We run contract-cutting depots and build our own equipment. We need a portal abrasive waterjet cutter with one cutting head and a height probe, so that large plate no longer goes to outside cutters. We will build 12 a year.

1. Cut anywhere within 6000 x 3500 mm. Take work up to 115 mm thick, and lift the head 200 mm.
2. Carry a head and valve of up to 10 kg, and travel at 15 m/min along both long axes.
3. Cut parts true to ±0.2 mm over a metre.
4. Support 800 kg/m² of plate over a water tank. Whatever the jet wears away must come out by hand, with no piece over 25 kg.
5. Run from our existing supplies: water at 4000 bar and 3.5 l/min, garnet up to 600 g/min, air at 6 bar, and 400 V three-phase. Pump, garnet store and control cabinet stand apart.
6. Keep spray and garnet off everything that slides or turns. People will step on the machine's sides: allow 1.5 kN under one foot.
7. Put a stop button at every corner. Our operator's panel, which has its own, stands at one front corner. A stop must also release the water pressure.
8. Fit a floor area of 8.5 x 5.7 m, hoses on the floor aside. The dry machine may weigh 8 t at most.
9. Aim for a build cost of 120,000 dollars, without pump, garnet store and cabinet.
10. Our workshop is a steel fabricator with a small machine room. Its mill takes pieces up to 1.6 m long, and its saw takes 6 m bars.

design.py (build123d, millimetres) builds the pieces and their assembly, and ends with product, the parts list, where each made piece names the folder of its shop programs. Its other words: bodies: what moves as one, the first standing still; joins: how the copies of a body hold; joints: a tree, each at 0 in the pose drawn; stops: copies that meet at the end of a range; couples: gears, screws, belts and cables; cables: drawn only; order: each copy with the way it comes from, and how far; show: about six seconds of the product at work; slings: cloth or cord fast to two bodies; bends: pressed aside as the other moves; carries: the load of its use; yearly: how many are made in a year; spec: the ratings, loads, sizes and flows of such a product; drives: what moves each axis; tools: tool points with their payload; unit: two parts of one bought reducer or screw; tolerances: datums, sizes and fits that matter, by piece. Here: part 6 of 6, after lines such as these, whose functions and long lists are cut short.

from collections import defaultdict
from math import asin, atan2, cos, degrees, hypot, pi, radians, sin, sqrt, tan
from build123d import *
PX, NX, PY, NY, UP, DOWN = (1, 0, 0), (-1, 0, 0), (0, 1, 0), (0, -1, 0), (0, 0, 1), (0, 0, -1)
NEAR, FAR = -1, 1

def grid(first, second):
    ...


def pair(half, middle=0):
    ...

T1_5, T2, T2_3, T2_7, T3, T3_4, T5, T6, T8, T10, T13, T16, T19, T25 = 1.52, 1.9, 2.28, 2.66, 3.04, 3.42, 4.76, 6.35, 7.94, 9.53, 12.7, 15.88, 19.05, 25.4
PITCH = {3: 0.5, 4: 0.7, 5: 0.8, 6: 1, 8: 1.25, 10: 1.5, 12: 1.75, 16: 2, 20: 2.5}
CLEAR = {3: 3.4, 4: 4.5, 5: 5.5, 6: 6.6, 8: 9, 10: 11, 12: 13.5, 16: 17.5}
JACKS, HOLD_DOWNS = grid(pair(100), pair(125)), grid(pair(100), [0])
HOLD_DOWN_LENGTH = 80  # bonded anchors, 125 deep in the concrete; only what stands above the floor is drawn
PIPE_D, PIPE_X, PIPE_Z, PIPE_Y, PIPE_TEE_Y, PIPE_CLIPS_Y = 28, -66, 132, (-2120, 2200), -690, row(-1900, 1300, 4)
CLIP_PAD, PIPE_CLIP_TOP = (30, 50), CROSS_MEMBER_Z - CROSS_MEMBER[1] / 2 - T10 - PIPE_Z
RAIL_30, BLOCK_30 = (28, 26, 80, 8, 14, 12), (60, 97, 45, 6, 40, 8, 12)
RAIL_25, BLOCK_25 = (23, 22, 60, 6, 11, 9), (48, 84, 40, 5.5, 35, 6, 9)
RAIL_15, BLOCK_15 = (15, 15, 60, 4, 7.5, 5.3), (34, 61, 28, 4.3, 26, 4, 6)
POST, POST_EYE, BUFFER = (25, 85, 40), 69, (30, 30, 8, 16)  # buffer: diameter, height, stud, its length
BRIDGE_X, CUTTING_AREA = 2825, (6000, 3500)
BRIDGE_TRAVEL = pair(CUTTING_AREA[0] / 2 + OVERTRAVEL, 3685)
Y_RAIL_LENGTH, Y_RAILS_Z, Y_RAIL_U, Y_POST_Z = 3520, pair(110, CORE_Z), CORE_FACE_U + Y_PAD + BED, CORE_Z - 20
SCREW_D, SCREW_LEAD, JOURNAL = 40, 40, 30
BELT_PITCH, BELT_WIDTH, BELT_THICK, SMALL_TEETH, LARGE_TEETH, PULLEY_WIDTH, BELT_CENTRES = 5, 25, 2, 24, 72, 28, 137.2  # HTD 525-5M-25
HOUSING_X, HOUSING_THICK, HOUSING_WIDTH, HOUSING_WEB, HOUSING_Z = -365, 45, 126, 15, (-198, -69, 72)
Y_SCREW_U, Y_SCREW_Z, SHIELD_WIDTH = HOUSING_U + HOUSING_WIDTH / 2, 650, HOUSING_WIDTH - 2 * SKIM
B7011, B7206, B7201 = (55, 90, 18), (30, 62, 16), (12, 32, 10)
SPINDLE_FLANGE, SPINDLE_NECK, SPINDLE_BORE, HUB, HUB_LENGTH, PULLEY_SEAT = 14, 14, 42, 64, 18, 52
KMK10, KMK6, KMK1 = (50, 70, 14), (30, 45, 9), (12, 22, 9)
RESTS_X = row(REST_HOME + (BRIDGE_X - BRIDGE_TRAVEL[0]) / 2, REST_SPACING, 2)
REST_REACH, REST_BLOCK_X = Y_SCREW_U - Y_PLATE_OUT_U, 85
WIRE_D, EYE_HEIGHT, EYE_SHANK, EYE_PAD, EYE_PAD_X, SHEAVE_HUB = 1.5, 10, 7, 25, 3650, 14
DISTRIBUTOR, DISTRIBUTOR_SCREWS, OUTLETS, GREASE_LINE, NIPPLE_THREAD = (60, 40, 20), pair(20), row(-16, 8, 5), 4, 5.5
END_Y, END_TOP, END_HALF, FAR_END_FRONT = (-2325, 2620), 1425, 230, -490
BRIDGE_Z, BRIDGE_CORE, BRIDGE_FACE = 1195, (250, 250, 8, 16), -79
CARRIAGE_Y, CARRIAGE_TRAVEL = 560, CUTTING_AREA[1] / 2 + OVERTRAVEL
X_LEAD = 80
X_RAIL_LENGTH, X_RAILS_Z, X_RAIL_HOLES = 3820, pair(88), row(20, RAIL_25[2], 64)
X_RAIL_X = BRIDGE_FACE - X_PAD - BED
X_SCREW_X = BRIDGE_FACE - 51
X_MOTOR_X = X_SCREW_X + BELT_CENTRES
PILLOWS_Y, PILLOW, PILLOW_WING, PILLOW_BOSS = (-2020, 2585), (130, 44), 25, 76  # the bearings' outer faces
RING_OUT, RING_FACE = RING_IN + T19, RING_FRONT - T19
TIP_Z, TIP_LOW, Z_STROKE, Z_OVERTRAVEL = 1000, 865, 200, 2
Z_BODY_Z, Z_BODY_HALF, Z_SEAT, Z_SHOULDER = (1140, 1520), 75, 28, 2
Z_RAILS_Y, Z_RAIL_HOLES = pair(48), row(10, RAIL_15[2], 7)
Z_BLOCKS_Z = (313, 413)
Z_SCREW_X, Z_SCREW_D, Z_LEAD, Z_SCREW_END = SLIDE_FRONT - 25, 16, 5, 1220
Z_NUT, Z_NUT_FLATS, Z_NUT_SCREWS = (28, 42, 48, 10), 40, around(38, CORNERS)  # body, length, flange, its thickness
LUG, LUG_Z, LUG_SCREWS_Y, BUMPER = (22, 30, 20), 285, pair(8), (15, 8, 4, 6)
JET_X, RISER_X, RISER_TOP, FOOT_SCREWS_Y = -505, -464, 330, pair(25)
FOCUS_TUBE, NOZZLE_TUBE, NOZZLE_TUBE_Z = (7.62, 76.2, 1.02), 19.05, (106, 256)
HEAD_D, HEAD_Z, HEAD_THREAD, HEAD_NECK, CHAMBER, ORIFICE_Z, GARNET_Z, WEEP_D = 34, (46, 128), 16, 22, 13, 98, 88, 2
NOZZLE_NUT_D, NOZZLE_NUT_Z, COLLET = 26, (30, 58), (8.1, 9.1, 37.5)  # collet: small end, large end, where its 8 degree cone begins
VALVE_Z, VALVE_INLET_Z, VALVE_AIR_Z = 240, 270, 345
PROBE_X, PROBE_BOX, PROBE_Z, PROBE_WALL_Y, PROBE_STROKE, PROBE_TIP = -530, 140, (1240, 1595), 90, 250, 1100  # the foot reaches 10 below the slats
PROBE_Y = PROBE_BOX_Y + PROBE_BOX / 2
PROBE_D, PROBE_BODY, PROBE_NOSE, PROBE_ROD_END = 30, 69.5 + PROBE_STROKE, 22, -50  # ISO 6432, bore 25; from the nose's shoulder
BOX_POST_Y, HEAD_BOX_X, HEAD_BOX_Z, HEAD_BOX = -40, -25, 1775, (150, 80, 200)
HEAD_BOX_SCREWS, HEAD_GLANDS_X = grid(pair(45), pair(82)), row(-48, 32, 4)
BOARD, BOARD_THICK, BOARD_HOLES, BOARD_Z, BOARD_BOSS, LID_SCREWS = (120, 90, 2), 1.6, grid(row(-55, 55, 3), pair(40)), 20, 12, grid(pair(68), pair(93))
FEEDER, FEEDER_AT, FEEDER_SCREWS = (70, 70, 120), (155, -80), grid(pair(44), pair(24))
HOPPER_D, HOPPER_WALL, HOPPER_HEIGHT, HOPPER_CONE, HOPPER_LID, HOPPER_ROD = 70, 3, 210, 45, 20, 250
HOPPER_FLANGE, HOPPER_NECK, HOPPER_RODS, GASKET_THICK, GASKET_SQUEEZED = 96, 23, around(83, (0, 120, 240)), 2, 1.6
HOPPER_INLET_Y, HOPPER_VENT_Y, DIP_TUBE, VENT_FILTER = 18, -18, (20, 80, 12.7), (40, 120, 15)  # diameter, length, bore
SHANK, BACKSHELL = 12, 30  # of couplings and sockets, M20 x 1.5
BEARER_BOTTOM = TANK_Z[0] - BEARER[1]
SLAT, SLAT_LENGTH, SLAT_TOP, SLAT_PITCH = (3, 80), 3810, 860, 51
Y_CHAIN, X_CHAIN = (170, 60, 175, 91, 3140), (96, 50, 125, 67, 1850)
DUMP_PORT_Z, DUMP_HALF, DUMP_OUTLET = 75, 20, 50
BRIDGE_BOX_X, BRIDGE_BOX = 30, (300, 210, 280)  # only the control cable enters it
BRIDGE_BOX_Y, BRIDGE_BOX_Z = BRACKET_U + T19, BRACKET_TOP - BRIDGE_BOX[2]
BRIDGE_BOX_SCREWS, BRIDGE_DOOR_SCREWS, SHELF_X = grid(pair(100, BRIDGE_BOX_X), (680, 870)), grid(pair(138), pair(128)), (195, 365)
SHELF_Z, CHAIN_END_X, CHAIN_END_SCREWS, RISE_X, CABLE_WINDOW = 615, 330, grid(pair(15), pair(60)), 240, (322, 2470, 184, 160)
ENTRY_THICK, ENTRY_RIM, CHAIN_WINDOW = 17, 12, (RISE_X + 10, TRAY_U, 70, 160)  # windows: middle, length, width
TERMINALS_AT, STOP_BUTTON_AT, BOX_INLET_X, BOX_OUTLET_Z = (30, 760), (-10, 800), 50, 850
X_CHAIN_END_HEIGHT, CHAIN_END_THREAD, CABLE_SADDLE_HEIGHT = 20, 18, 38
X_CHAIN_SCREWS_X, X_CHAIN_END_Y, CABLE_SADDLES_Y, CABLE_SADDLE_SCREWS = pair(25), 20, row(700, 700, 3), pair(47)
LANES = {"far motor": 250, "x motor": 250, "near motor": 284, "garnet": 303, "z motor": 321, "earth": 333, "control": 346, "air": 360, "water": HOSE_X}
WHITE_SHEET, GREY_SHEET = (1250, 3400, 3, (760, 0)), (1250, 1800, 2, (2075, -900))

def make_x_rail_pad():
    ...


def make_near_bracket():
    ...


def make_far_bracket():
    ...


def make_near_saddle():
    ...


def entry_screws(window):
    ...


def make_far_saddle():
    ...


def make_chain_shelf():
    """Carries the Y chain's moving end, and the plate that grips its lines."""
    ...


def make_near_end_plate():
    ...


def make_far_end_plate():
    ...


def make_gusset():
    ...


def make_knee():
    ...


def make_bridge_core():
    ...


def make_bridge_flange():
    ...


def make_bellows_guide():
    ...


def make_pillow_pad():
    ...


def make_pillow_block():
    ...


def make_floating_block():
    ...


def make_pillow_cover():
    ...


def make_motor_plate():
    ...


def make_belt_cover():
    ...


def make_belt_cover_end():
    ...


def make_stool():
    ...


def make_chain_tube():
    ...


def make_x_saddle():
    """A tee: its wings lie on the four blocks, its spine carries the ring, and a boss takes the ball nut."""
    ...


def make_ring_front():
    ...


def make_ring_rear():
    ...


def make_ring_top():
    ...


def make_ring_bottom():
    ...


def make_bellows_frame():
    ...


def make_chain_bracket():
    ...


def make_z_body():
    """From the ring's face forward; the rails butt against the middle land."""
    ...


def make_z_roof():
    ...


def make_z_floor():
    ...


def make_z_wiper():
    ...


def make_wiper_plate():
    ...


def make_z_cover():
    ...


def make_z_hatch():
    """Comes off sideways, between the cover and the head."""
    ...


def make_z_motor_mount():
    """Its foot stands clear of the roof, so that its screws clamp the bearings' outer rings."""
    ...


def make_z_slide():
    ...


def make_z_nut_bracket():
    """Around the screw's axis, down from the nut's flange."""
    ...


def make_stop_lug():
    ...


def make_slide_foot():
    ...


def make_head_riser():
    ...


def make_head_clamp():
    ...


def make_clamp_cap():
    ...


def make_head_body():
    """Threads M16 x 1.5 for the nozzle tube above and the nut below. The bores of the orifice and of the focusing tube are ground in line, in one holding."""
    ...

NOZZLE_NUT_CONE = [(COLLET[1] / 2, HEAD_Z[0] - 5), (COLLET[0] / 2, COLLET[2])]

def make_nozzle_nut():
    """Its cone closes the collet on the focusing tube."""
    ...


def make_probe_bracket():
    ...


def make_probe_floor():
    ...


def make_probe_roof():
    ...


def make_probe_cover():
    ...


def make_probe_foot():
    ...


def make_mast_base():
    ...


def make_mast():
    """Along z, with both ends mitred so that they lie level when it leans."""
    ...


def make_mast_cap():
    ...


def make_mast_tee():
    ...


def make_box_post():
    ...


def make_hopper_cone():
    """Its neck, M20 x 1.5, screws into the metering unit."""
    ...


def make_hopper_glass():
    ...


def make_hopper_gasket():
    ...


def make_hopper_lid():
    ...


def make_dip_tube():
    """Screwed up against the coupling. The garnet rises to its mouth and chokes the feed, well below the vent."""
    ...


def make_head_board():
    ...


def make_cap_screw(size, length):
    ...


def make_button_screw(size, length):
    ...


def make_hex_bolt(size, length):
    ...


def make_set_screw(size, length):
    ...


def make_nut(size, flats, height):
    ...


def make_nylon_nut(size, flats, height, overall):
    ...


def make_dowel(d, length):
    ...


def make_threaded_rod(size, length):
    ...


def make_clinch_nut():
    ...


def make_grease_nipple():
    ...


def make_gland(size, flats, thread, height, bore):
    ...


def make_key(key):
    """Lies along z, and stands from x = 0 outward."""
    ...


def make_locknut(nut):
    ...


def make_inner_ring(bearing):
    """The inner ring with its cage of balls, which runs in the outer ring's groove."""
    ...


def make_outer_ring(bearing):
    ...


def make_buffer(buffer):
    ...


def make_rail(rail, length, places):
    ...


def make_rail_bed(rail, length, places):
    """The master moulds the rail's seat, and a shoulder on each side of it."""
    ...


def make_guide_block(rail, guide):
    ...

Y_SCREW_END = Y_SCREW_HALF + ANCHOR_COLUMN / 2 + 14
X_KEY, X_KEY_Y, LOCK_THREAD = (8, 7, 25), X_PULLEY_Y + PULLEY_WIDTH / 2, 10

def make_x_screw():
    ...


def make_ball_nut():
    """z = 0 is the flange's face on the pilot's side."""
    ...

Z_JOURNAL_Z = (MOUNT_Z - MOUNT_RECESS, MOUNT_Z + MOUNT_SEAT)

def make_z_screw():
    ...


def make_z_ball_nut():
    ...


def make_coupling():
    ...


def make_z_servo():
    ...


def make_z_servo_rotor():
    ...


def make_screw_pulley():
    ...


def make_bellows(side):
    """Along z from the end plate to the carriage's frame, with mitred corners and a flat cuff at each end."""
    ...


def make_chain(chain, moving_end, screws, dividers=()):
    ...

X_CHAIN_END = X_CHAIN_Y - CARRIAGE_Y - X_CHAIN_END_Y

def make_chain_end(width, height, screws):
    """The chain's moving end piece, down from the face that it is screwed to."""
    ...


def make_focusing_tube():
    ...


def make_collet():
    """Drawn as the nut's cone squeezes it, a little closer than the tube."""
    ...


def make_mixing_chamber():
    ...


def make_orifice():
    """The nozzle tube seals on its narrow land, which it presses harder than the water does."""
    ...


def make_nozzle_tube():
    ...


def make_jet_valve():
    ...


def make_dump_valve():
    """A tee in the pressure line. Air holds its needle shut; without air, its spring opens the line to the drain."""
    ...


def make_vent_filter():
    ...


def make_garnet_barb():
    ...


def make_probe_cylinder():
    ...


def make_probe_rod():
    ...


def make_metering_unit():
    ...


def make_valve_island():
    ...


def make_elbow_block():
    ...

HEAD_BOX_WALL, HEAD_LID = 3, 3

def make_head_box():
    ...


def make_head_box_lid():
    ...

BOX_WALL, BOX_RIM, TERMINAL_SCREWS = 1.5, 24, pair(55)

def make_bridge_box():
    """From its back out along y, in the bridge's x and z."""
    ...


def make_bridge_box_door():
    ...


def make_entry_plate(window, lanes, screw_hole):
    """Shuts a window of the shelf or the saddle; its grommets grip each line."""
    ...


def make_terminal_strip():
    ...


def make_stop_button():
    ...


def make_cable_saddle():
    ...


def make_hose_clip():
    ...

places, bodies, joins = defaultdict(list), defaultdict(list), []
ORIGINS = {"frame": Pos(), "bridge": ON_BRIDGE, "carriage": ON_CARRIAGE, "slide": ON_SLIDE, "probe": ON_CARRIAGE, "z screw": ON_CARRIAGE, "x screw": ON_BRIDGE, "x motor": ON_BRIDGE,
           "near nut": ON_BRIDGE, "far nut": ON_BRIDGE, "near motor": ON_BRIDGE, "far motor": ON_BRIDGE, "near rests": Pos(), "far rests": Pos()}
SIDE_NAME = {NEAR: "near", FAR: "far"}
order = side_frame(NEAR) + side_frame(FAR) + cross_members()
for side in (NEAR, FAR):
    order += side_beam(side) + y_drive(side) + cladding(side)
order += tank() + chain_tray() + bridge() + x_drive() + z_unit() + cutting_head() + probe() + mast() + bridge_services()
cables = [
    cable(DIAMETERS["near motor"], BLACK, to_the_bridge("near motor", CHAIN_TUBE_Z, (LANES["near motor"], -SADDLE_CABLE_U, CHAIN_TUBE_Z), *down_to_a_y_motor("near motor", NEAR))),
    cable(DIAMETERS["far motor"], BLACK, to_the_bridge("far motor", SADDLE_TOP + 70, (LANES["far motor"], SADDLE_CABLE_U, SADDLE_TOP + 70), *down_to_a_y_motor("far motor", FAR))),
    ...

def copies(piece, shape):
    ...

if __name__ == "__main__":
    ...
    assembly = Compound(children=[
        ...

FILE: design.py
        *copies("Dump valve", make_dump_valve()),  # Dump valve
        *copies("Bridge core", make_bridge_core()),  # Bridge core
        *copies("Bridge flange", make_bridge_flange()),  # Bridge flange
        *copies("X rail pad", make_x_rail_pad()),  # X rail pad
        *copies("Pillow pad", make_pillow_pad()),  # Pillow pad
        *copies("Bellows guide", make_bellows_guide()),  # Bellows guide
        *copies("X rail bed", make_rail_bed(RAIL_25, X_RAIL_LENGTH, X_RAIL_HOLES)),  # X rail bed
        *copies("X rail", make_rail(RAIL_25, X_RAIL_LENGTH, X_RAIL_HOLES)),  # X rail
        *copies("X block", make_guide_block(RAIL_25, BLOCK_25)),  # X block
        *copies("X saddle", make_x_saddle()),  # X saddle
        *copies("X screw", make_x_screw()),  # X screw
        *copies("X ball nut", make_ball_nut()),  # X ball nut
        *copies("Pillow block", make_pillow_block()),  # Pillow block
        *copies("Floating block", make_floating_block()),  # Floating block
        *copies("Outer ring 7206", make_outer_ring(B7206)),  # Outer ring 7206
        *copies("Inner ring 7206", make_inner_ring(B7206)),  # Inner ring 7206
        *copies("Pillow cover", make_pillow_cover()),  # Pillow cover
        *copies("Ring front", make_ring_front()),  # Ring front
        *copies("Ring rear", make_ring_rear()),  # Ring rear
        *copies("Ring top", make_ring_top()),  # Ring top
        *copies("Ring bottom", make_ring_bottom()),  # Ring bottom
        *copies("Probe bracket", make_probe_bracket()),  # Probe bracket
        *copies("Bellows frame", make_bellows_frame()),  # Bellows frame
        *copies("Near bellows", make_bellows(NEAR)),  # Near bellows
        *copies("Far bellows", make_bellows(FAR)),  # Far bellows
        *copies("Near bracket", make_near_bracket()),  # Near bracket
        *copies("Near saddle", make_near_saddle()),  # Near saddle
        *copies("Near end plate", make_near_end_plate()),  # Near end plate
        *copies("Stool", make_stool()),  # Stool
        *copies("Far bracket", make_far_bracket()),  # Far bracket
        *copies("Far saddle", make_far_saddle()),  # Far saddle
        *copies("Far end plate", make_far_end_plate()),  # Far end plate
        *copies("Gusset", make_gusset()),  # Gusset
        *copies("Knee", make_knee()),  # Knee
        *copies("Chain shelf", make_chain_shelf()),  # Chain shelf
        *copies("Motor plate", make_motor_plate()),  # Motor plate
        *copies("Belt cover", make_belt_cover()),  # Belt cover
        *copies("Belt cover end", make_belt_cover_end()),  # Belt cover end
        *copies("X key", make_key(X_KEY)),  # X key
        *copies("Screw pulley", make_screw_pulley()),  # Screw pulley
        *copies("Motor gland", make_gland(20, 24, 9, 28, 13)),  # Motor gland
        *copies("Motor gland nut", make_nut(20, 24, 4)),  # Motor gland nut
        *copies("Z rail", make_rail(RAIL_15, Z_BODY_Z[1] - Z_BODY_Z[0], Z_RAIL_HOLES)),  # Z rail
        *copies("Z block", make_guide_block(RAIL_15, BLOCK_15)),  # Z block
        *copies("Z slide", make_z_slide()),  # Z slide
        *copies("Z nut bracket", make_z_nut_bracket()),  # Z nut bracket
        *copies("Stop lug", make_stop_lug()),  # Stop lug
        *copies("Z motor mount", make_z_motor_mount()),  # Z motor mount
        *copies("Outer ring 7201", make_outer_ring(B7201)),  # Outer ring 7201
        *copies("Inner ring 7201", make_inner_ring(B7201)),  # Inner ring 7201
        *copies("Z roof", make_z_roof()),  # Z roof
        *copies("Bumper", make_buffer(BUMPER)),  # Bumper
        *copies("Coupling", make_coupling()),  # Coupling
        *copies("Z floor", make_z_floor()),  # Z floor
        *copies("Z wiper", make_z_wiper()),  # Z wiper
        *copies("Wiper plate", make_wiper_plate()),  # Wiper plate
        *copies("Z body", make_z_body()),  # Z body
        *copies("Z screw", make_z_screw()),  # Z screw
        *copies("Z ball nut", make_z_ball_nut()),  # Z ball nut
        *copies("Locknut KMK1", make_locknut(KMK1)),  # Locknut KMK1
        *copies("Z servo motor", make_z_servo()),  # Z servo motor
        *copies("Z servo rotor", make_z_servo_rotor()),  # Z servo rotor
        *copies("Z cover", make_z_cover()),  # Z cover
        *copies("Z hatch", make_z_hatch()),  # Z hatch
        *copies("Clinch nut", make_clinch_nut()),  # Clinch nut
        *copies("Grease nipple", make_grease_nipple()),  # Grease nipple
        *copies("Head clamp", make_head_clamp()),  # Head clamp
        *copies("Clamp cap", make_clamp_cap()),  # Clamp cap
        *copies("Nozzle tube", make_nozzle_tube()),  # Nozzle tube
        *copies("Focusing tube", make_focusing_tube()),  # Focusing tube
        *copies("Collet", make_collet()),  # Collet
        *copies("Head riser", make_head_riser()),  # Head riser
        *copies("Slide foot", make_slide_foot()),  # Slide foot
        *copies("Head body", make_head_body()),  # Head body
        *copies("Mixing chamber", make_mixing_chamber()),  # Mixing chamber
        *copies("Orifice", make_orifice()),  # Orifice
        *copies("Nozzle nut", make_nozzle_nut()),  # Nozzle nut
        *copies("Garnet barb", make_garnet_barb()),  # Garnet barb
        *copies("Jet valve", make_jet_valve()),  # Jet valve
        *copies("Probe floor", make_probe_floor()),  # Probe floor
        *copies("Probe cylinder", make_probe_cylinder()),  # Probe cylinder
        *copies("Probe rod", make_probe_rod()),  # Probe rod
        *copies("Probe foot", make_probe_foot()),  # Probe foot
        *copies("Probe roof", make_probe_roof()),  # Probe roof
        *copies("Probe cover", make_probe_cover()),  # Probe cover
        *copies("Mast base", make_mast_base()),  # Mast base
        *copies("Mast", make_mast()),  # Mast
        *copies("Mast cap", make_mast_cap()),  # Mast cap
        *copies("Mast tee", make_mast_tee()),  # Mast tee
        *copies("Box post", make_box_post()),  # Box post
        *copies("Hopper gasket", make_hopper_gasket()),  # Hopper gasket
        *copies("Hopper cone", make_hopper_cone()),  # Hopper cone
        *copies("Tie rod", make_threaded_rod(5, HOPPER_ROD)),  # Tie rod
        *copies("Hopper glass", make_hopper_glass()),  # Hopper glass
        *copies("Hopper lid", make_hopper_lid()),  # Hopper lid
        *copies("Dip tube", make_dip_tube()),  # Dip tube
        *copies("Vent filter", make_vent_filter()),  # Vent filter
        *copies("Nut M5", make_nylon_nut(5, 8, 4.7, 6.2)),  # Nut M5
        *copies("Elbow block", make_elbow_block()),  # Elbow block
        *copies("Metering unit", make_metering_unit()),  # Metering unit
        *copies("Valve island", make_valve_island()),  # Valve island
        *copies("Head box", make_head_box()),  # Head box
        *copies("Head board", make_head_board()),  # Head board
        *copies("Head box lid", make_head_box_lid()),  # Head box lid
        *copies("Bridge box door", make_bridge_box_door()),  # Bridge box door
        *copies("Stop button", make_stop_button()),  # Stop button
        *copies("Stop button nut", make_nut(22, 27, 7)),  # Stop button nut
        *copies("X chain", make_chain(X_CHAIN, X_CHAIN_END, X_CHAIN_SCREWS_X)),  # X chain
        *copies("X chain end", make_chain_end(X_CHAIN[0], X_CHAIN_END_HEIGHT, grid([0], X_CHAIN_SCREWS_X))),  # X chain end
        *copies("Bridge box", make_bridge_box()),  # Bridge box
        *copies("Lower entry plate", make_entry_plate(CHAIN_WINDOW, {line: RISE_X for line in LANES if line != "control"}, 5)),  # Lower entry plate
        *copies("Upper entry plate", make_entry_plate(CABLE_WINDOW, LANES, CLEAR[5])),  # Upper entry plate
        *copies("Terminal strip", make_terminal_strip()),  # Terminal strip
        *copies("Chain tube", make_chain_tube()),  # Chain tube
        *copies("Chain bracket", make_chain_bracket()),  # Chain bracket
        *copies("Cable saddle", make_cable_saddle()),  # Cable saddle
        *copies("Hose clip", make_hose_clip()),  # Hose clip
        *copies("Button screw M4x10", make_button_screw(4, 10)),  # Button screw M4x10
        *copies("Button screw M5x10", make_button_screw(5, 10)),  # Button screw M5x10
        *copies("Button screw M5x12", make_button_screw(5, 12)),  # Button screw M5x12
        *copies("Button screw M5x16", make_button_screw(5, 16)),  # Button screw M5x16
        *copies("Button screw M5x25", make_button_screw(5, 25)),  # Button screw M5x25
        *copies("Button screw M6x8", make_button_screw(6, 8)),  # Button screw M6x8
        *copies("Button screw M6x12", make_button_screw(6, 12)),  # Button screw M6x12
        *copies("Button screw M6x16", make_button_screw(6, 16)),  # Button screw M6x16
        *copies("Button screw M6x20", make_button_screw(6, 20)),  # Button screw M6x20
        *copies("Button screw M6x25", make_button_screw(6, 25)),  # Button screw M6x25
        *copies("Button screw M8x12", make_button_screw(8, 12)),  # Button screw M8x12
        *copies("Cap screw M3x8", make_cap_screw(3, 8)),  # Cap screw M3x8
        *copies("Cap screw M3x12", make_cap_screw(3, 12)),  # Cap screw M3x12
        *copies("Cap screw M4x20", make_cap_screw(4, 20)),  # Cap screw M4x20
        *copies("Cap screw M4x25", make_cap_screw(4, 25)),  # Cap screw M4x25
        *copies("Cap screw M5x16", make_cap_screw(5, 16)),  # Cap screw M5x16
        *copies("Cap screw M5x20", make_cap_screw(5, 20)),  # Cap screw M5x20
        *copies("Cap screw M5x30", make_cap_screw(5, 30)),  # Cap screw M5x30
        *copies("Cap screw M5x45", make_cap_screw(5, 45)),  # Cap screw M5x45
        *copies("Cap screw M6x16", make_cap_screw(6, 16)),  # Cap screw M6x16
        *copies("Cap screw M6x20", make_cap_screw(6, 20)),  # Cap screw M6x20
        *copies("Cap screw M6x25", make_cap_screw(6, 25)),  # Cap screw M6x25
        *copies("Cap screw M6x30", make_cap_screw(6, 30)),  # Cap screw M6x30
        *copies("Cap screw M6x35", make_cap_screw(6, 35)),  # Cap screw M6x35
        *copies("Cap screw M6x45", make_cap_screw(6, 45)),  # Cap screw M6x45
        *copies("Cap screw M6x60", make_cap_screw(6, 60)),  # Cap screw M6x60
        *copies("Cap screw M8x16", make_cap_screw(8, 16)),  # Cap screw M8x16
        *copies("Cap screw M8x20", make_cap_screw(8, 20)),  # Cap screw M8x20
        *copies("Cap screw M8x25", make_cap_screw(8, 25)),  # Cap screw M8x25
        *copies("Cap screw M8x30", make_cap_screw(8, 30)),  # Cap screw M8x30
        *copies("Cap screw M8x35", make_cap_screw(8, 35)),  # Cap screw M8x35
        *copies("Cap screw M8x40", make_cap_screw(8, 40)),  # Cap screw M8x40
        *copies("Cap screw M10x16", make_cap_screw(10, 16)),  # Cap screw M10x16
        *copies("Cap screw M10x35", make_cap_screw(10, 35)),  # Cap screw M10x35
        *copies("Cap screw M12x40", make_cap_screw(12, 40)),  # Cap screw M12x40
        *copies("Cap screw M12x45", make_cap_screw(12, 45)),  # Cap screw M12x45
        *copies("Dowel 6x24", make_dowel(6, 24)),  # Dowel 6x24
        *copies("Dowel 6x40", make_dowel(6, 40)),  # Dowel 6x40
        *copies("Dowel 8x32", make_dowel(8, 32)),  # Dowel 8x32
        *copies("Dowel 10x40", make_dowel(10, 40)),  # Dowel 10x40
        *copies("Hex bolt M10x25", make_hex_bolt(10, 25)),  # Hex bolt M10x25
        *copies("Hex bolt M12x35", make_hex_bolt(12, 35)),  # Hex bolt M12x35
        *copies("Hex bolt M20x60", make_hex_bolt(20, 60)),  # Hex bolt M20x60
        *copies("Set screw M4x6", make_set_screw(4, 6)),  # Set screw M4x6
        *copies("Set screw M5x10", make_set_screw(5, 10)),  # Set screw M5x10
        *copies("Set screw M6x12", make_set_screw(6, 12)),  # Set screw M6x12
        *copies("Set screw M8x10", make_set_screw(8, 10)),  # Set screw M8x10
    ])

S235, STAINLESS, ALUMINIUM = "mild steel S235", "stainless steel 304", "aluminium 6061-T6"
FRAME_BLUE, LIGHT_GREY, PRIMER = "#3572b8 paint", "#c4c6ca paint", "#70757c paint"
MADE = [
    (S235, FRAME_BLUE, ["Floor plate", "Foot plate", "Corner leg", "Middle leg", "Leg cap", "Long member", "Cross member", "Clip pad", "Member cap", "Cross plate", "Tie", "Tie plate", "Tray arm",
                        "Valve arm", "Front tray", "Rear tray", "Connector plate"]),
    (S235, PRIMER, ["Beam core", "Core end", "Beam pad", "Y rail pad", "Hood arm", "Hood stringer", "Anchor pad", "Stop post", "Switch post", "Conduit", "Eye pad", "Y carriage plate", "Far carriage plate", "Carriage arm",
                    "Belt hood", "Belt baffle", "Notch cover", "Rest plate", "Rest tie", "Rest tie end", "Bridge core", "Bridge flange", "X rail pad", "Pillow pad", "Bellows guide"]),
    (S235, LIGHT_GREY, ["Near bracket", "Far bracket", "Near saddle", "Far saddle", "Near end plate", "Far end plate", "Gusset", "Knee", "Chain shelf", "Stool", "Motor plate"]),
    (S235, "blackened steel", ["Screw anchor", "Anchor shim", "Pillow block", "Floating block", "Pillow cover", "Bearing ring"]),
    (S235, "zinc steel", ["Slat", "Slat carrier", "Trestle", "Wear sill"]),
    ("galvanised steel DX51D", "zinc steel", ["Wear plate", "Bed shim"]),
    ("steel C45", "blackened steel", ["Nut spindle"]),
    (STAINLESS, "stainless steel", ["Hood", "Seam strap", "Lip strip", "Nut strip", "Lower cover", "Near tail tray", "Far tail tray", "Front cap", "Gland cap", "Tail cap", "Wash pipe", "Tank segment", "Front wall", "Tap wall", "Rear wall",
                                    "Port stub", "Bulkhead", "Waler", "Wall rib", "Tank bearer", "Foot pad", "Belt guard", "Belt cover", "Belt cover end", "Chain bracket", "Probe cover", "Z cover",
                                    "Z hatch", "Wiper plate", "Dip tube", "Mast base", "Mast", "Mast cap", "Mast tee", "Box post"]),
    (STAINLESS, "#41478f paint", ["Holster"]),
    (STAINLESS, "black paint", ["Bellows frame"]),
    (ALUMINIUM, "aluminium", ["Nut housing", "X saddle", "Z body", "Z floor", "Z slide", "Z nut bracket", "Stop lug", "Slide foot", "Head riser", "Head clamp", "Clamp cap",
                              "Probe bracket", "Probe floor", "Probe roof", "Hopper cone", "Hopper lid", "Chain tube"]),
    (ALUMINIUM, "black paint", ["Ring front", "Ring rear", "Ring top", "Ring bottom", "Z roof", "Z motor mount"]),
    ("stainless steel 316", "stainless steel", ["Head body", "Nozzle nut"]),
    ("acetal (POM)", "#b8babd plastic", ["Probe foot", "Screw rest"]),
    ("acrylic", "clear", ["Hopper glass"]),
    ("rubber NBR", "black rubber", ["Z wiper", "Hopper gasket"]),
    ("FR4", "green plastic", ["Head board"]),
]
STANDARDS = {"Cap screw": "ISO4762", "Button screw": "ISO7380", "Hex bolt": "ISO4017", "Set screw": "ISO4026", "Dowel": "ISO2338", "Washer": "ISO7089"}
HIGH_TENSILE = ("Cap screw M8x25", "Cap screw M8x30", "Cap screw M6x25", "Cap screw M4x20", "Cap screw M12x45")  # 10.9, for the rails, their blocks and the bridge's corners
GUIDE_STEEL, STEEL = "bearing steel 100Cr6", "steel C45"


def thread(male, d, pitch, start, end):
    return {"male": male, "d": d, "pitch": pitch, "from": start, "to": end}


def on_axis(male, d, pitch, start, end):
    return thread(male, d, pitch, (0, 0, start), (0, 0, end))


def tapped_holes(size, points, way, depth):
    return [thread(False, size, PITCH.get(size, 1.5), point, tuple(Vector(point) + Vector(way) * depth)) for point in points]


def block_threads(guide):
    return tapped_holes(guide[5], [(x, y, guide[2]) for x, y in grid(pair(guide[4] / 2), pair(guide[4] / 2))], DOWN, guide[6])


def unit(name, material, finish, grams, threads=None):
    return {"bought": name, "material": material, "finish": finish, "grams": grams, **({"threads": threads} if threads else {})}


def bearing(size, grams):
    name = f"angular contact ball bearing {size}, 40 degrees, sealed, matched for preload"
    return {f"{ring} ring {size}": unit(name, GUIDE_STEEL, "steel", grams / 2) for ring in ("Inner", "Outer")}


def locknut(size, nut, pitch, grams):
    return {f"Locknut KMK{size}": unit(f"locknut KMK {size}, M{nut[0]} x {pitch}, with its locking screw", STEEL, "blackened steel", grams, [on_axis(False, nut[0], pitch, 0, nut[2])])}


def panel_part(name, grams):
    return unit(name, STAINLESS, "stainless steel", grams, [on_axis(True, 20, 1.5, 0, -SHANK)])


Y_GUIDE, X_GUIDE, Z_GUIDE = (f"linear guide, profile rail size {size} with ball blocks" for size in (30, 25, 15))
Y_BALL_SCREW, X_BALL_SCREW, Z_BALL_SCREW = "ball screw 40 x 40, 7188 long, with flanged nut", "ball screw 40 x 80, 4729 long, with flanged nut", "ball screw 16 x 5, 366 long, with flanged nut"
BIG_SERVO, SMALL_SERVO = "servo motor 400 V 2 kW, 6.4 Nm, 3000 rpm, with absolute encoder", "servo motor 400 V 400 W, 1.27 Nm, 3000 rpm, with brake and absolute encoder"
CYLINDER = "pneumatic cylinder ISO 6432, 25 x 250, with position sensor 4 to 20 mA"
Y_CARRIER, X_CARRIER = "energy chain 150 x 45, R175, with dividers and end pieces", "energy chain 76 x 35, R125, with end pieces"
HEAD_ENCLOSURE, BRIDGE_ENCLOSURE = "die-cast terminal box 200 x 150 x 80, IP66, with lid", "stainless terminal box 300 x 280 x 210, with lid"
STOP_BUTTON = "emergency stop button 22 mm, two break contacts, with its nut"
BOUGHT = {
    "Y rail": unit(Y_GUIDE, GUIDE_STEEL, "steel", 15700), "Y block": unit(Y_GUIDE, GUIDE_STEEL, "steel", 880, block_threads(BLOCK_30)),
    "X rail": unit(X_GUIDE, GUIDE_STEEL, "steel", 12300), "X block": unit(X_GUIDE, GUIDE_STEEL, "steel", 510, block_threads(BLOCK_25)),
    "Z rail": unit(Z_GUIDE, GUIDE_STEEL, "steel", 550), "Z block": unit(Z_GUIDE, GUIDE_STEEL, "steel", 180, block_threads(BLOCK_15)),
    "Y rail bed": unit("steel-filled epoxy resin for casting guide seats, 0.5 litre", "resin", "dark grey paint", 800),
    "X rail bed": unit("steel-filled epoxy resin for casting guide seats, 0.6 litre", "resin", "dark grey paint", 920),
    "Sheave": unit("wire sheave 36 with ball bearing, bore 6", STAINLESS, "stainless steel", 45),
    "Eye screw": unit("eye screw M6", STAINLESS, "stainless steel", 9, [on_axis(True, 6, 1, 0, -EYE_SHANK)]),
    "Rest sleeve": unit("headed compression limiter for M6, 9 x 6.6 x 20, head 11 x 1", STAINLESS, "stainless steel", 5),
    "Grease distributor": unit("progressive grease distributor with five outlets for 4 mm line, and a nipple on a stem", STEEL, "zinc steel", 340),
    "Grease nipple": unit("grease nipple DIN 71412 A M6", STAINLESS, "stainless steel", 3, [on_axis(True, 6, 1, 0, -NIPPLE_THREAD)]),
    "Y screw": unit(Y_BALL_SCREW, STEEL, "steel", 64200, [on_axis(True, JOURNAL, 1.5, s * Y_SCREW_END, s * (Y_SCREW_END - 20)) for s in (-1, 1)]),
    "Y ball nut": unit(Y_BALL_SCREW, GUIDE_STEEL, "steel", 2200),
    "X screw": unit(X_BALL_SCREW, STEEL, "steel", 42000, [on_axis(True, JOURNAL, 1.5, y + s * LOCK_THREAD, y - s * 2) for y, s in zip(PILLOWS_Y, (-1, 1))]),
    "X ball nut": unit(X_BALL_SCREW, GUIDE_STEEL, "steel", 2200),
    "Z screw": unit(Z_BALL_SCREW, STEEL, "steel", 500, [on_axis(True, 12, 1, Z_JOURNAL_Z[1] + 12, Z_JOURNAL_Z[1] - 2)]),
    "Z ball nut": unit(Z_BALL_SCREW, GUIDE_STEEL, "steel", 200, tapped_holes(6, [(-Z_NUT_FLATS / 2, 0, Z_NUT[3] / 2)], PX, NIPPLE_THREAD + 1)),
    "Servo motor": unit(BIG_SERVO, ALUMINIUM, "black paint", 3900), "Servo rotor": unit(BIG_SERVO, STEEL, "steel", 1400),
    "Z servo motor": unit(SMALL_SERVO, ALUMINIUM, "black paint", 1300), "Z servo rotor": unit(SMALL_SERVO, STEEL, "steel", 400),
    **bearing(7011, 380), **bearing(7206, 200), **bearing(7201, 36),
    "Motor pulley": unit("timing pulley HTD 24-5M-25, bored 19 with keyway", STEEL, "blackened steel", 180, tapped_holes(4, [(-16, 0, PULLEY_WIDTH / 2)], PX, 6.5)),
    "Nut pulley": unit("timing pulley HTD 72-5M-25, bored 52 with keyway", ALUMINIUM, "aluminium", 600),
    "Screw pulley": unit("timing pulley HTD 72-5M-25, bored 25 with keyway", ALUMINIUM, "aluminium", 730, tapped_holes(6, [(-25, 0, -HUB_LENGTH / 2)], PX, 12.5)),
    "Belt": unit("timing belt HTD 525-5M-25", "rubber CR", "black rubber", 55),
    "Coupling": unit("bellows coupling 30 x 35 with clamp hubs, bored 10 and 14, 5 Nm", ALUMINIUM, "aluminium", 45),
    "Spindle key": unit("parallel key DIN 6885 10 x 5 x 25, low form", STEEL, "steel", 9), "Anchor key": unit("parallel key DIN 6885 8 x 7 x 40", STEEL, "steel", 17),
    "X key": unit("parallel key DIN 6885 8 x 7 x 25", STEEL, "steel", 10),
    **locknut(10, KMK10, 1.5, 190), **locknut(6, KMK6, 1.5, 60), **locknut(1, KMK1, 1, 18),
    "Buffer": unit("rubber buffer 30 x 30 with M8 stud", "rubber NR", "black rubber", 40, [on_axis(True, 8, 1.25, 0, -BUFFER[3])]),
    "Bumper": unit("rubber buffer 15 x 8 with M4 stud", "rubber NR", "black rubber", 4, [on_axis(True, 4, 0.7, 0, -BUMPER[3])]),
    "Overtravel switch": unit("inductive proximity sensor, block 40 x 26 x 12, 24 V, 4 mm range", "PBT-GF30", "black plastic", 25),
    "Near lip": unit("lip seal strip NBR 110 x 3, by the metre", "rubber NBR", "black rubber", 3100), "Far lip": unit("lip seal strip NBR 110 x 3, cut to length", "rubber NBR", "black rubber", 3100),
    "Near bellows": unit("box bellows of coated fabric on split plastic frames, with a zip, opening 354 x 326, 42 folds of 52", "fabric", "black fabric", 7000),
    "Far bellows": unit("box bellows of coated fabric on split plastic frames, with a zip, opening 354 x 326, 54 folds of 52", "fabric", "black fabric", 8500),
    "Y chain": unit(Y_CARRIER, "PA6-GF30", "black plastic", 9000), "Y chain end": unit(Y_CARRIER, "PA6-GF30", "black plastic", 250, tapped_holes(6, [(x, y, 0) for x, y in CHAIN_END_SCREWS], DOWN, CHAIN_END_THREAD)),
    "X chain": unit(X_CARRIER, "PA6-GF30", "black plastic", 3200), "X chain end": unit(X_CARRIER, "PA6-GF30", "black plastic", 90, tapped_holes(6, [(0, y, 0) for y in X_CHAIN_SCREWS_X], DOWN, CHAIN_END_THREAD)),
    "Tank foot": unit("levelling foot M20 x 100, base 80, with lock nut", STAINLESS, "stainless steel", 620, [on_axis(True, 20, 2.5, BEARER_BOTTOM - T19, BEARER_BOTTOM + 15)]),
    "Drain valve": unit("ball valve DN50 with welding end", "stainless steel 316", "stainless steel", 2400), "Level tap": unit("ball valve DN20 with welding end", "stainless steel 316", "chrome", 190),
    "Flush port": unit("welding boss G 1 with sunk plug", "stainless steel 316", "dark grey paint", 140),
    "Wash gun": unit("wash-down gun, 1/2 inch", "PA6-GF30", "#41478f plastic", 450),
    "Pipe clip": unit("pipe clip 28 with M8 stud", STAINLESS, "stainless steel", 60, [on_axis(True, 8, 1.25, PIPE_CLIP_TOP, PIPE_CLIP_TOP + 10)]),
    "Pipe tee": unit("press-fit slip tee 28 with hose nipple", "stainless steel 316", "white paint", 180), "Pipe cap": unit("press-fit end cap 28", "stainless steel 316", "stainless steel", 40),
    "Focusing tube": unit("focusing tube of tungsten carbide 7.62 x 1.02 x 76.2", "tungsten carbide", "dark grey paint", 48), "Collet": {**unit("slit spring collet 7.62", "brass C360", "brass", 1), "flexible": True},
    "Mixing chamber": unit("mixing chamber insert of carbide, 13 x 22", "tungsten carbide", "dark grey paint", 25), "Orifice": unit("diamond orifice 0.36 in its mount", "stainless steel 316", "stainless steel", 6),
    "Nozzle tube": unit("high-pressure nozzle tube 3/4 inch x 150, 4140 bar", "stainless steel 316", "stainless steel", 290,
                        [on_axis(True, HEAD_THREAD, 1.5, NOZZLE_TUBE_Z[0], HEAD_Z[1] + 3), on_axis(True, HEAD_THREAD, 1.5, NOZZLE_TUBE_Z[1], VALVE_Z - 3)]),
    "Jet valve": unit("high-pressure on/off valve 4140 bar, opened by air, shut by its spring", "stainless steel 316", "stainless steel", 1100, [on_axis(False, HEAD_THREAD, 1.5, VALVE_Z, NOZZLE_TUBE_Z[1])]),
    "Garnet barb": unit("abrasive inlet barb M8", "stainless steel 420", "stainless steel", 9, [on_axis(True, 8, 1.25, 0, -10)]),
    "Dump valve": unit("high-pressure dump valve 4140 bar, shut by air, opened by its spring", "stainless steel 316", "stainless steel", 2200,
                       [thread(False, 20, 1.5, (-DUMP_HALF, 0, DUMP_PORT_Z), (SHANK + 1 - DUMP_HALF, 0, DUMP_PORT_Z))]),
    "Vent filter": unit("sintered vent filter 40 x 120, M20 x 1.5, 40 micron", "HDPE", "white plastic", 45, [on_axis(True, 20, 1.5, 0, -SHANK)]),
    "Elbow block": unit("high-pressure elbow 1/4 inch, 4140 bar, with glands", "stainless steel 316", "stainless steel", 450),
    "Probe cylinder": unit(CYLINDER, STAINLESS, "stainless steel", 420, [on_axis(True, 22, 1.5, 0, -PROBE_NOSE)]),
    "Probe rod": unit(CYLINDER, STAINLESS, "chrome", 230, [on_axis(True, 10, 1.25, PROBE_ROD_END, PROBE_ROD_END + 22)]),
    "Metering unit": unit("abrasive metering unit 24 V 15 W, 0 to 600 g/min", ALUMINIUM, "#55585e paint", 1200, [on_axis(False, 20, 1.5, FEEDER[2], FEEDER[2] - HOPPER_NECK - 2)]),
    "Valve island": unit("valve island, one 3/2 and one 5/2 solenoid valve, 24 V 2.4 W each, with regulator and throttles for the 5/2", ALUMINIUM, "aluminium", 320),
    "Head box": unit(HEAD_ENCLOSURE, "aluminium A380", LIGHT_GREY, 700, tapped_holes(4, [(x, HEAD_LID - HEAD_BOX[1], z) for x, z in LID_SCREWS], PY, 12)
                     + tapped_holes(3, [(x, -BOARD_BOSS, BOARD_Z + z) for x, z in BOARD_HOLES], PY, 9)
                     + tapped_holes(5, [(x, 0, z) for x, z in HEAD_BOX_SCREWS], NY, 8)),
    "Head box lid": unit(HEAD_ENCLOSURE, "aluminium A380", LIGHT_GREY, 240),
    "Bridge box": unit(BRIDGE_ENCLOSURE, STAINLESS, "stainless steel", 4300, tapped_holes(5, [(TERMINALS_AT[0] + x, 12, TERMINALS_AT[1]) for x in TERMINAL_SCREWS], NY, 10)
                       + tapped_holes(6, [(BRIDGE_BOX_X + x, BRIDGE_BOX[1] - BOX_WALL, BRIDGE_BOX_Z + BRIDGE_BOX[2] / 2 + z) for x, z in BRIDGE_DOOR_SCREWS], NY, 8)),
    "Bridge box door": unit(BRIDGE_ENCLOSURE, STAINLESS, "stainless steel", 1100),
    "Upper entry plate": unit("split cable entry plate 208 x 184, IP65, with gasket and nine grommets", "PA6", "black plastic", 380),
    "Lower entry plate": unit("split cable entry plate 94 x 184, IP65, with gasket, eight grommets and M5 inserts", "PA6", "black plastic", 180,
                              tapped_holes(5, [(x, y, 0) for x, y in entry_screws(CHAIN_WINDOW)], UP, ENTRY_THICK)),
    "Earth stud": unit("earthing boss 24 for welding, with M8 stud, ring lugs, toothed washer and nut", STAINLESS, "stainless steel", 35),
    "Terminal strip": unit("terminal strip, 12 terminals 2.5 mm2 24 A on a 35 mm rail", "PA6", "grey plastic", 140),
    "Stop button": unit(STOP_BUTTON, "PA6", "red plastic", 60, [on_axis(True, 22, 1.5, 0, -14)]), "Stop button nut": unit(STOP_BUTTON, "PA6", "black plastic", 4, [on_axis(False, 22, 1.5, 0, 7)]),
    "Motor socket": panel_part("hybrid motor socket M23, 630 V 30 A, keyed, with IP67 backshell", 95), "Control socket": panel_part("signal socket M23, 12 poles, 7 A, keyed, with IP67 backshell", 85),
    "Switch socket": panel_part("sensor socket M12, A-coded, with IP67 backshell", 50), "Air coupling": panel_part("bulkhead quick coupling for 8 mm air hose", 70),
    "Garnet coupling": panel_part("bulkhead coupling for 12.7 mm abrasive hose", 50), "Water coupling": panel_part("high-pressure bulkhead coupling 1/4 inch, 4140 bar", 110),
    "Line clamp": unit("split clamp block for nine lines", "PP", "black plastic", 170),
    "Cable saddle": unit("cable clamp block for five lines", "PP", "black plastic", 70), "Hose clip": unit("P-clip 14 with liner", STAINLESS, "stainless steel", 12),
    "Gland nut": unit("gland locknut M16 x 1.5", "brass C360", "chrome", 4, [on_axis(False, 16, 1.5, 0, 4)]),
    "Motor gland nut": unit("gland locknut M20 x 1.5", "brass C360", "chrome", 6, [on_axis(False, 20, 1.5, 0, 4)]),
    "Panel nut": unit("panel nut M20 x 1.5", STAINLESS, "stainless steel", 6, [on_axis(False, 20, 1.5, 0, 4)]),
    "Gland": {"bought": "GLAND M16"}, "Motor gland": unit("cable gland M20 x 1.5 for 7 to 13 mm", "PA6", "black plastic", 11, [on_axis(True, 20, 1.5, 0, -9)]),
    "Jack nut": {"bought": "ISO4035 M20"}, "Hold-down nut": {"bought": "ISO4032 M16"}, "Clinch nut": {"bought": "CLINCH M4"},
    "Hold-down stud": unit("bonded floor anchor M16, with its injection resin", STEEL, "zinc steel", 130, [on_axis(True, 16, 2, 0, T16 - HOLD_DOWN_LENGTH)]),
    "Motor nut": {"bought": "ISO7040 M8"}, "Nut M5": {"bought": "ISO7040 M5"}, "Tie rod": {"bought": f"ROD M5x{HOPPER_ROD}"},
    "White sheet": {**unit("plastic sheet 3400 x 1250 x 3", "HDPE", "white plastic", 12100), "prop": True},
    "Grey sheet": {**unit("aluminium sheet 1800 x 1250 x 2", "aluminium 5052-H32", "aluminium", 12100), "prop": True},
}

PLANNED_THREADS = {"Hopper lid": [thread(False, 20, 1.5, (0, y, HOPPER_LID), (0, y, -4)) for y in (HOPPER_INLET_Y, HOPPER_VENT_Y)], "Dip tube": [on_axis(True, 20, 1.5, 0, -SHANK - 3)],
                   "Foot plate": tapped_holes(20, [(x, y, 0) for x, y in JACKS], UP, T19), "Hopper cone": tapped_holes(5, [(x, y, HOPPER_CONE) for x, y in HOPPER_RODS], DOWN, 14),
                   "Head body": [on_axis(True, HEAD_THREAD, 1.5, HEAD_Z[0], HEAD_Z[0] + HEAD_NECK - 4)], "Nozzle nut": [on_axis(False, HEAD_THREAD, 1.5, NOZZLE_NUT_Z[1], NOZZLE_NUT_CONE[0][1] + 3)]}
# Each pair is bolted up and set true; then its dowel holes are drilled and reamed H7 through the first into the second, and both are marked
REAMED_TOGETHER = [["Near end plate", "Bridge flange"], ["Far end plate", "Bridge flange"], ["Ring front", "X saddle"], ["Z body", "Ring front"], ["Z roof", "Z body"],
                   ["Slide foot", "Z slide"], ["Slide foot", "Head riser"], ["Head riser", "Head clamp"]]

pieces = {name: {"folder": name.lower().replace(" ", "_"), "material": material, "finish": finish} for material, finish, names in MADE for name in names}
for name, threads in PLANNED_THREADS.items():
    pieces[name]["threads"] = threads
pieces.update(BOUGHT)
for name in places:
    kind, _, size = name.rpartition(" ")
    if kind in STANDARDS:
        dry = kind in ("Hex bolt", "Dowel") or name in (*HIGH_TENSILE, "Washer M12")
        pieces[name] = {"bought": f"{STANDARDS[kind]} {size}", **({"finish": "zinc steel"} if dry else {"material": STAINLESS, "finish": "stainless steel"})}


def at(body, *point):
    return tuple(Vector(*point) + ORIGINS[body].position)


def hinge(name, on, point, axis):
    return {"name": name, "type": "hinge", "on": on, "moves": name, "at": at(name, *point), "axis": axis}


Y_RANGE, X_RANGE = [x - BRIDGE_X for x in BRIDGE_TRAVEL], [y - CARRIAGE_Y for y in pair(CARRIAGE_TRAVEL)]
Z_RANGE = [TIP_LOW - Z_OVERTRAVEL - TIP_Z, TIP_LOW + Z_STROKE + Z_OVERTRAVEL - TIP_Z]
RATIO = LARGE_TEETH / SMALL_TEETH
THRUST, X_THRUST = (round(6.4 * RATIO * 2 * pi / (lead / 1000) * 0.85, -1) for lead in (SCREW_LEAD, X_LEAD))  # N from one 2 kW servo; belt and screw pass 85%
Z_THRUST = round(1.27 * 2 * pi / (Z_LEAD / 1000) * 0.9, -1)
PEAK = 2  # the drives limit their motors to twice the rated torque: 670 N in a belt
CUTTING = SLAT_TOP + GREY_SHEET[2] + 4 - TIP_Z  # the nozzle 4 above the sheet

product = {
    "name": "Portal abrasive waterjet cutter 6000 x 3500",
    "yearly": 12,
    "pieces": pieces,
    "bodies": {"frame": [], **{body: names for body, names in bodies.items() if body != "frame"}},
    "joins": joins,
    "tolerances": {"together": REAMED_TOGETHER},
    "joints": [
        {"name": "y", "type": "slide", "on": "frame", "moves": "bridge", "at": (BRIDGE_X, -Y_RAIL_U - RAIL_30[1] / 2, Y_RAILS_Z[0]), "axis": PX, "range": Y_RANGE},
        *[{"name": f"{SIDE_NAME[s]} rests", "type": "slide", "on": "frame", "moves": f"{SIDE_NAME[s]} rests", "at": (RESTS_X[0] + REST_BLOCK_X, s * (Y_RAIL_U + RAIL_30[1] / 2), Y_RAILS_Z[1]), "axis": PX,
           "range": [end / 2 for end in Y_RANGE]} for s in (NEAR, FAR)],
        {"name": "x", "type": "slide", "on": "bridge", "moves": "carriage", "at": at("carriage", X_RAIL_X - RAIL_25[1] / 2, 0, BRIDGE_Z + X_RAILS_Z[0]), "axis": PY, "range": X_RANGE},
        {"name": "z", "type": "slide", "on": "carriage", "moves": "slide", "at": at("slide", RING_FACE - Z_SEAT - RAIL_15[1] / 2, Z_RAILS_Y[0], sum(Z_BLOCKS_Z) / 2), "axis": UP, "range": Z_RANGE},
        {"name": "probe", "type": "slide", "on": "carriage", "moves": "probe", "at": at("probe", PROBE_X, PROBE_Y, PROBE_Z[0] + T19), "axis": UP, "range": [-PROBE_STROKE, 0]},
        *[hinge(f"{SIDE_NAME[s]} nut", "bridge", (HOUSING_X + B7011[2], s * Y_SCREW_U, Y_SCREW_Z), PX) for s in (NEAR, FAR)],
        *[hinge(f"{SIDE_NAME[s]} motor", "bridge", (HOUSING_X, s * Y_SCREW_U, Y_SCREW_Z - BELT_CENTRES), PX) for s in (NEAR, FAR)],
        hinge("x screw", "bridge", (X_SCREW_X, PILLOWS_Y[1] - B7206[2], BRIDGE_Z), PY),
        hinge("x motor", "bridge", (X_MOTOR_X, END_Y[1], BRIDGE_Z), PY),
        hinge("z screw", "carriage", (Z_SCREW_X, 0, sum(Z_JOURNAL_Z) / 2), UP),
    ],
    "stops": [
        {"joint": "y", "at": Y_RANGE[0], "between": ["Y carriage plate-1", "Buffer-1"]}, {"joint": "y", "at": Y_RANGE[1], "between": ["Y carriage plate-1", "Buffer-2"]},
        {"joint": "x", "at": X_RANGE[0], "between": ["X saddle-1", "Buffer-5"]}, {"joint": "x", "at": X_RANGE[1], "between": ["X saddle-1", "Buffer-6"]},
        {"joint": "z", "at": Z_RANGE[0], "between": ["Stop lug-1", "Bumper-2"]}, {"joint": "z", "at": Z_RANGE[1], "between": ["Z slide-1", "Bumper-1"]},
    ],
    "couples": [
        *[{"follows": f"{SIDE_NAME[s]} nut", "drive": "y", "ratio": 360 / SCREW_LEAD, "between": [f"Y ball nut-{k}", f"Y screw-{k}"], "unit": True} for k, s in ((1, NEAR), (2, FAR))],
        *[{"follows": f"{SIDE_NAME[s]} motor", "drive": f"{SIDE_NAME[s]} nut", "between": [f"Motor pulley-{k}", f"Nut pulley-{k}"], "belt": f"Belt-{k}"} for k, s in ((1, NEAR), (2, FAR))],
        *[{"follows": f"{SIDE_NAME[s]} rests", "drive": "y", "ratio": 0.5, "cable": True} for s in (NEAR, FAR)],
        {"follows": "x screw", "drive": "x", "ratio": -360 / X_LEAD, "between": ["X screw-1", "X ball nut-1"], "unit": True},
        {"follows": "x motor", "drive": "x screw", "between": ["Motor pulley-3", "Screw pulley-1"], "belt": "Belt-3"},
        {"follows": "z screw", "drive": "z", "ratio": -360 / Z_LEAD, "between": ["Z screw-1", "Z ball nut-1"], "unit": True},
    ],
    "drives": [
        {"joint": "y", "by": ["Servo motor-1", "Servo rotor-1"], "rated": 2 * THRUST, "peak": 2 * PEAK * THRUST, "speed": 250},  # the sum of this motor and its twin on the far side, which run in step
        {"joint": "x", "by": ["Servo motor-3", "Servo rotor-3"], "rated": X_THRUST, "peak": PEAK * X_THRUST, "speed": 250},
        {"joint": "z", "by": ["Z servo motor-1", "Z servo rotor-1"], "rated": Z_THRUST, "peak": PEAK * Z_THRUST, "speed": 83, "brake": True},
        {"joint": "probe", "by": ["Probe cylinder-1", "Probe rod-1"], "rated": 80, "peak": 245, "speed": 200},  # the annulus at the regulator's 2 bar, and at the line's 6
    ],
    "tools": [{"on": "Focusing tube-1", "at": at("slide", JET_X, 0, 0), "payload_kg": 10}],
    "slings": [["Near bellows-1", "bridge", "carriage"], ["Far bellows-1", "bridge", "carriage"]],
    "bends": [["Near lip-1", "Carriage arm-1"], ["Far lip-1", "Carriage arm-2"], ["Z wiper-1", "Z slide-1"]],
    "cables": cables,
    "order": order,
    "show": [
        {"move": {"x": -800, "y": -150}, "seconds": 1},
        {"move": {"probe": SLAT_TOP + GREY_SHEET[2] - PROBE_TIP}, "seconds": 0.4},
        {"move": {"probe": 0, "z": CUTTING}, "seconds": 0.5},
        {"move": {"y": -750}, "seconds": 0.6}, {"move": {"x": -1200}, "seconds": 0.5}, {"move": {"y": -150}, "seconds": 0.6}, {"move": {"x": -800}, "seconds": 0.5},
        {"move": {"z": Z_RANGE[1] - Z_OVERTRAVEL}, "seconds": 0.4},
        {"move": {"y": 2600, "x": 0}, "seconds": 1.8},
    ],
    "carries": [{"on": ["Hood-1"], "newtons": 1500}, {"on": [f"Slat-{k + 1}" for k in range(len(places["Slat"]))], "newtons": 193000}],  # a foot, and 800 kg/m2 of plate
    "spec": {"grams": 6400000, "size": [7510, 5100, None], "volts": 400, "watts": 6400,
             "flows": [{"of": "water", "bar": 4000, "in": at("slide", JET_X - 25, 0, VALVE_INLET_Z), "out": at("slide", JET_X, 0, 3), "bore": 0.3},  # from the valve through the orifice to the focusing tube
                       {"of": "water", "bar": 4, "in": (PIPE_X, PIPE_Y[1] - 10, PIPE_Z), "out": (PIPE_X - 55, PIPE_TEE_Y, PIPE_Z), "bore": 9}]},
}
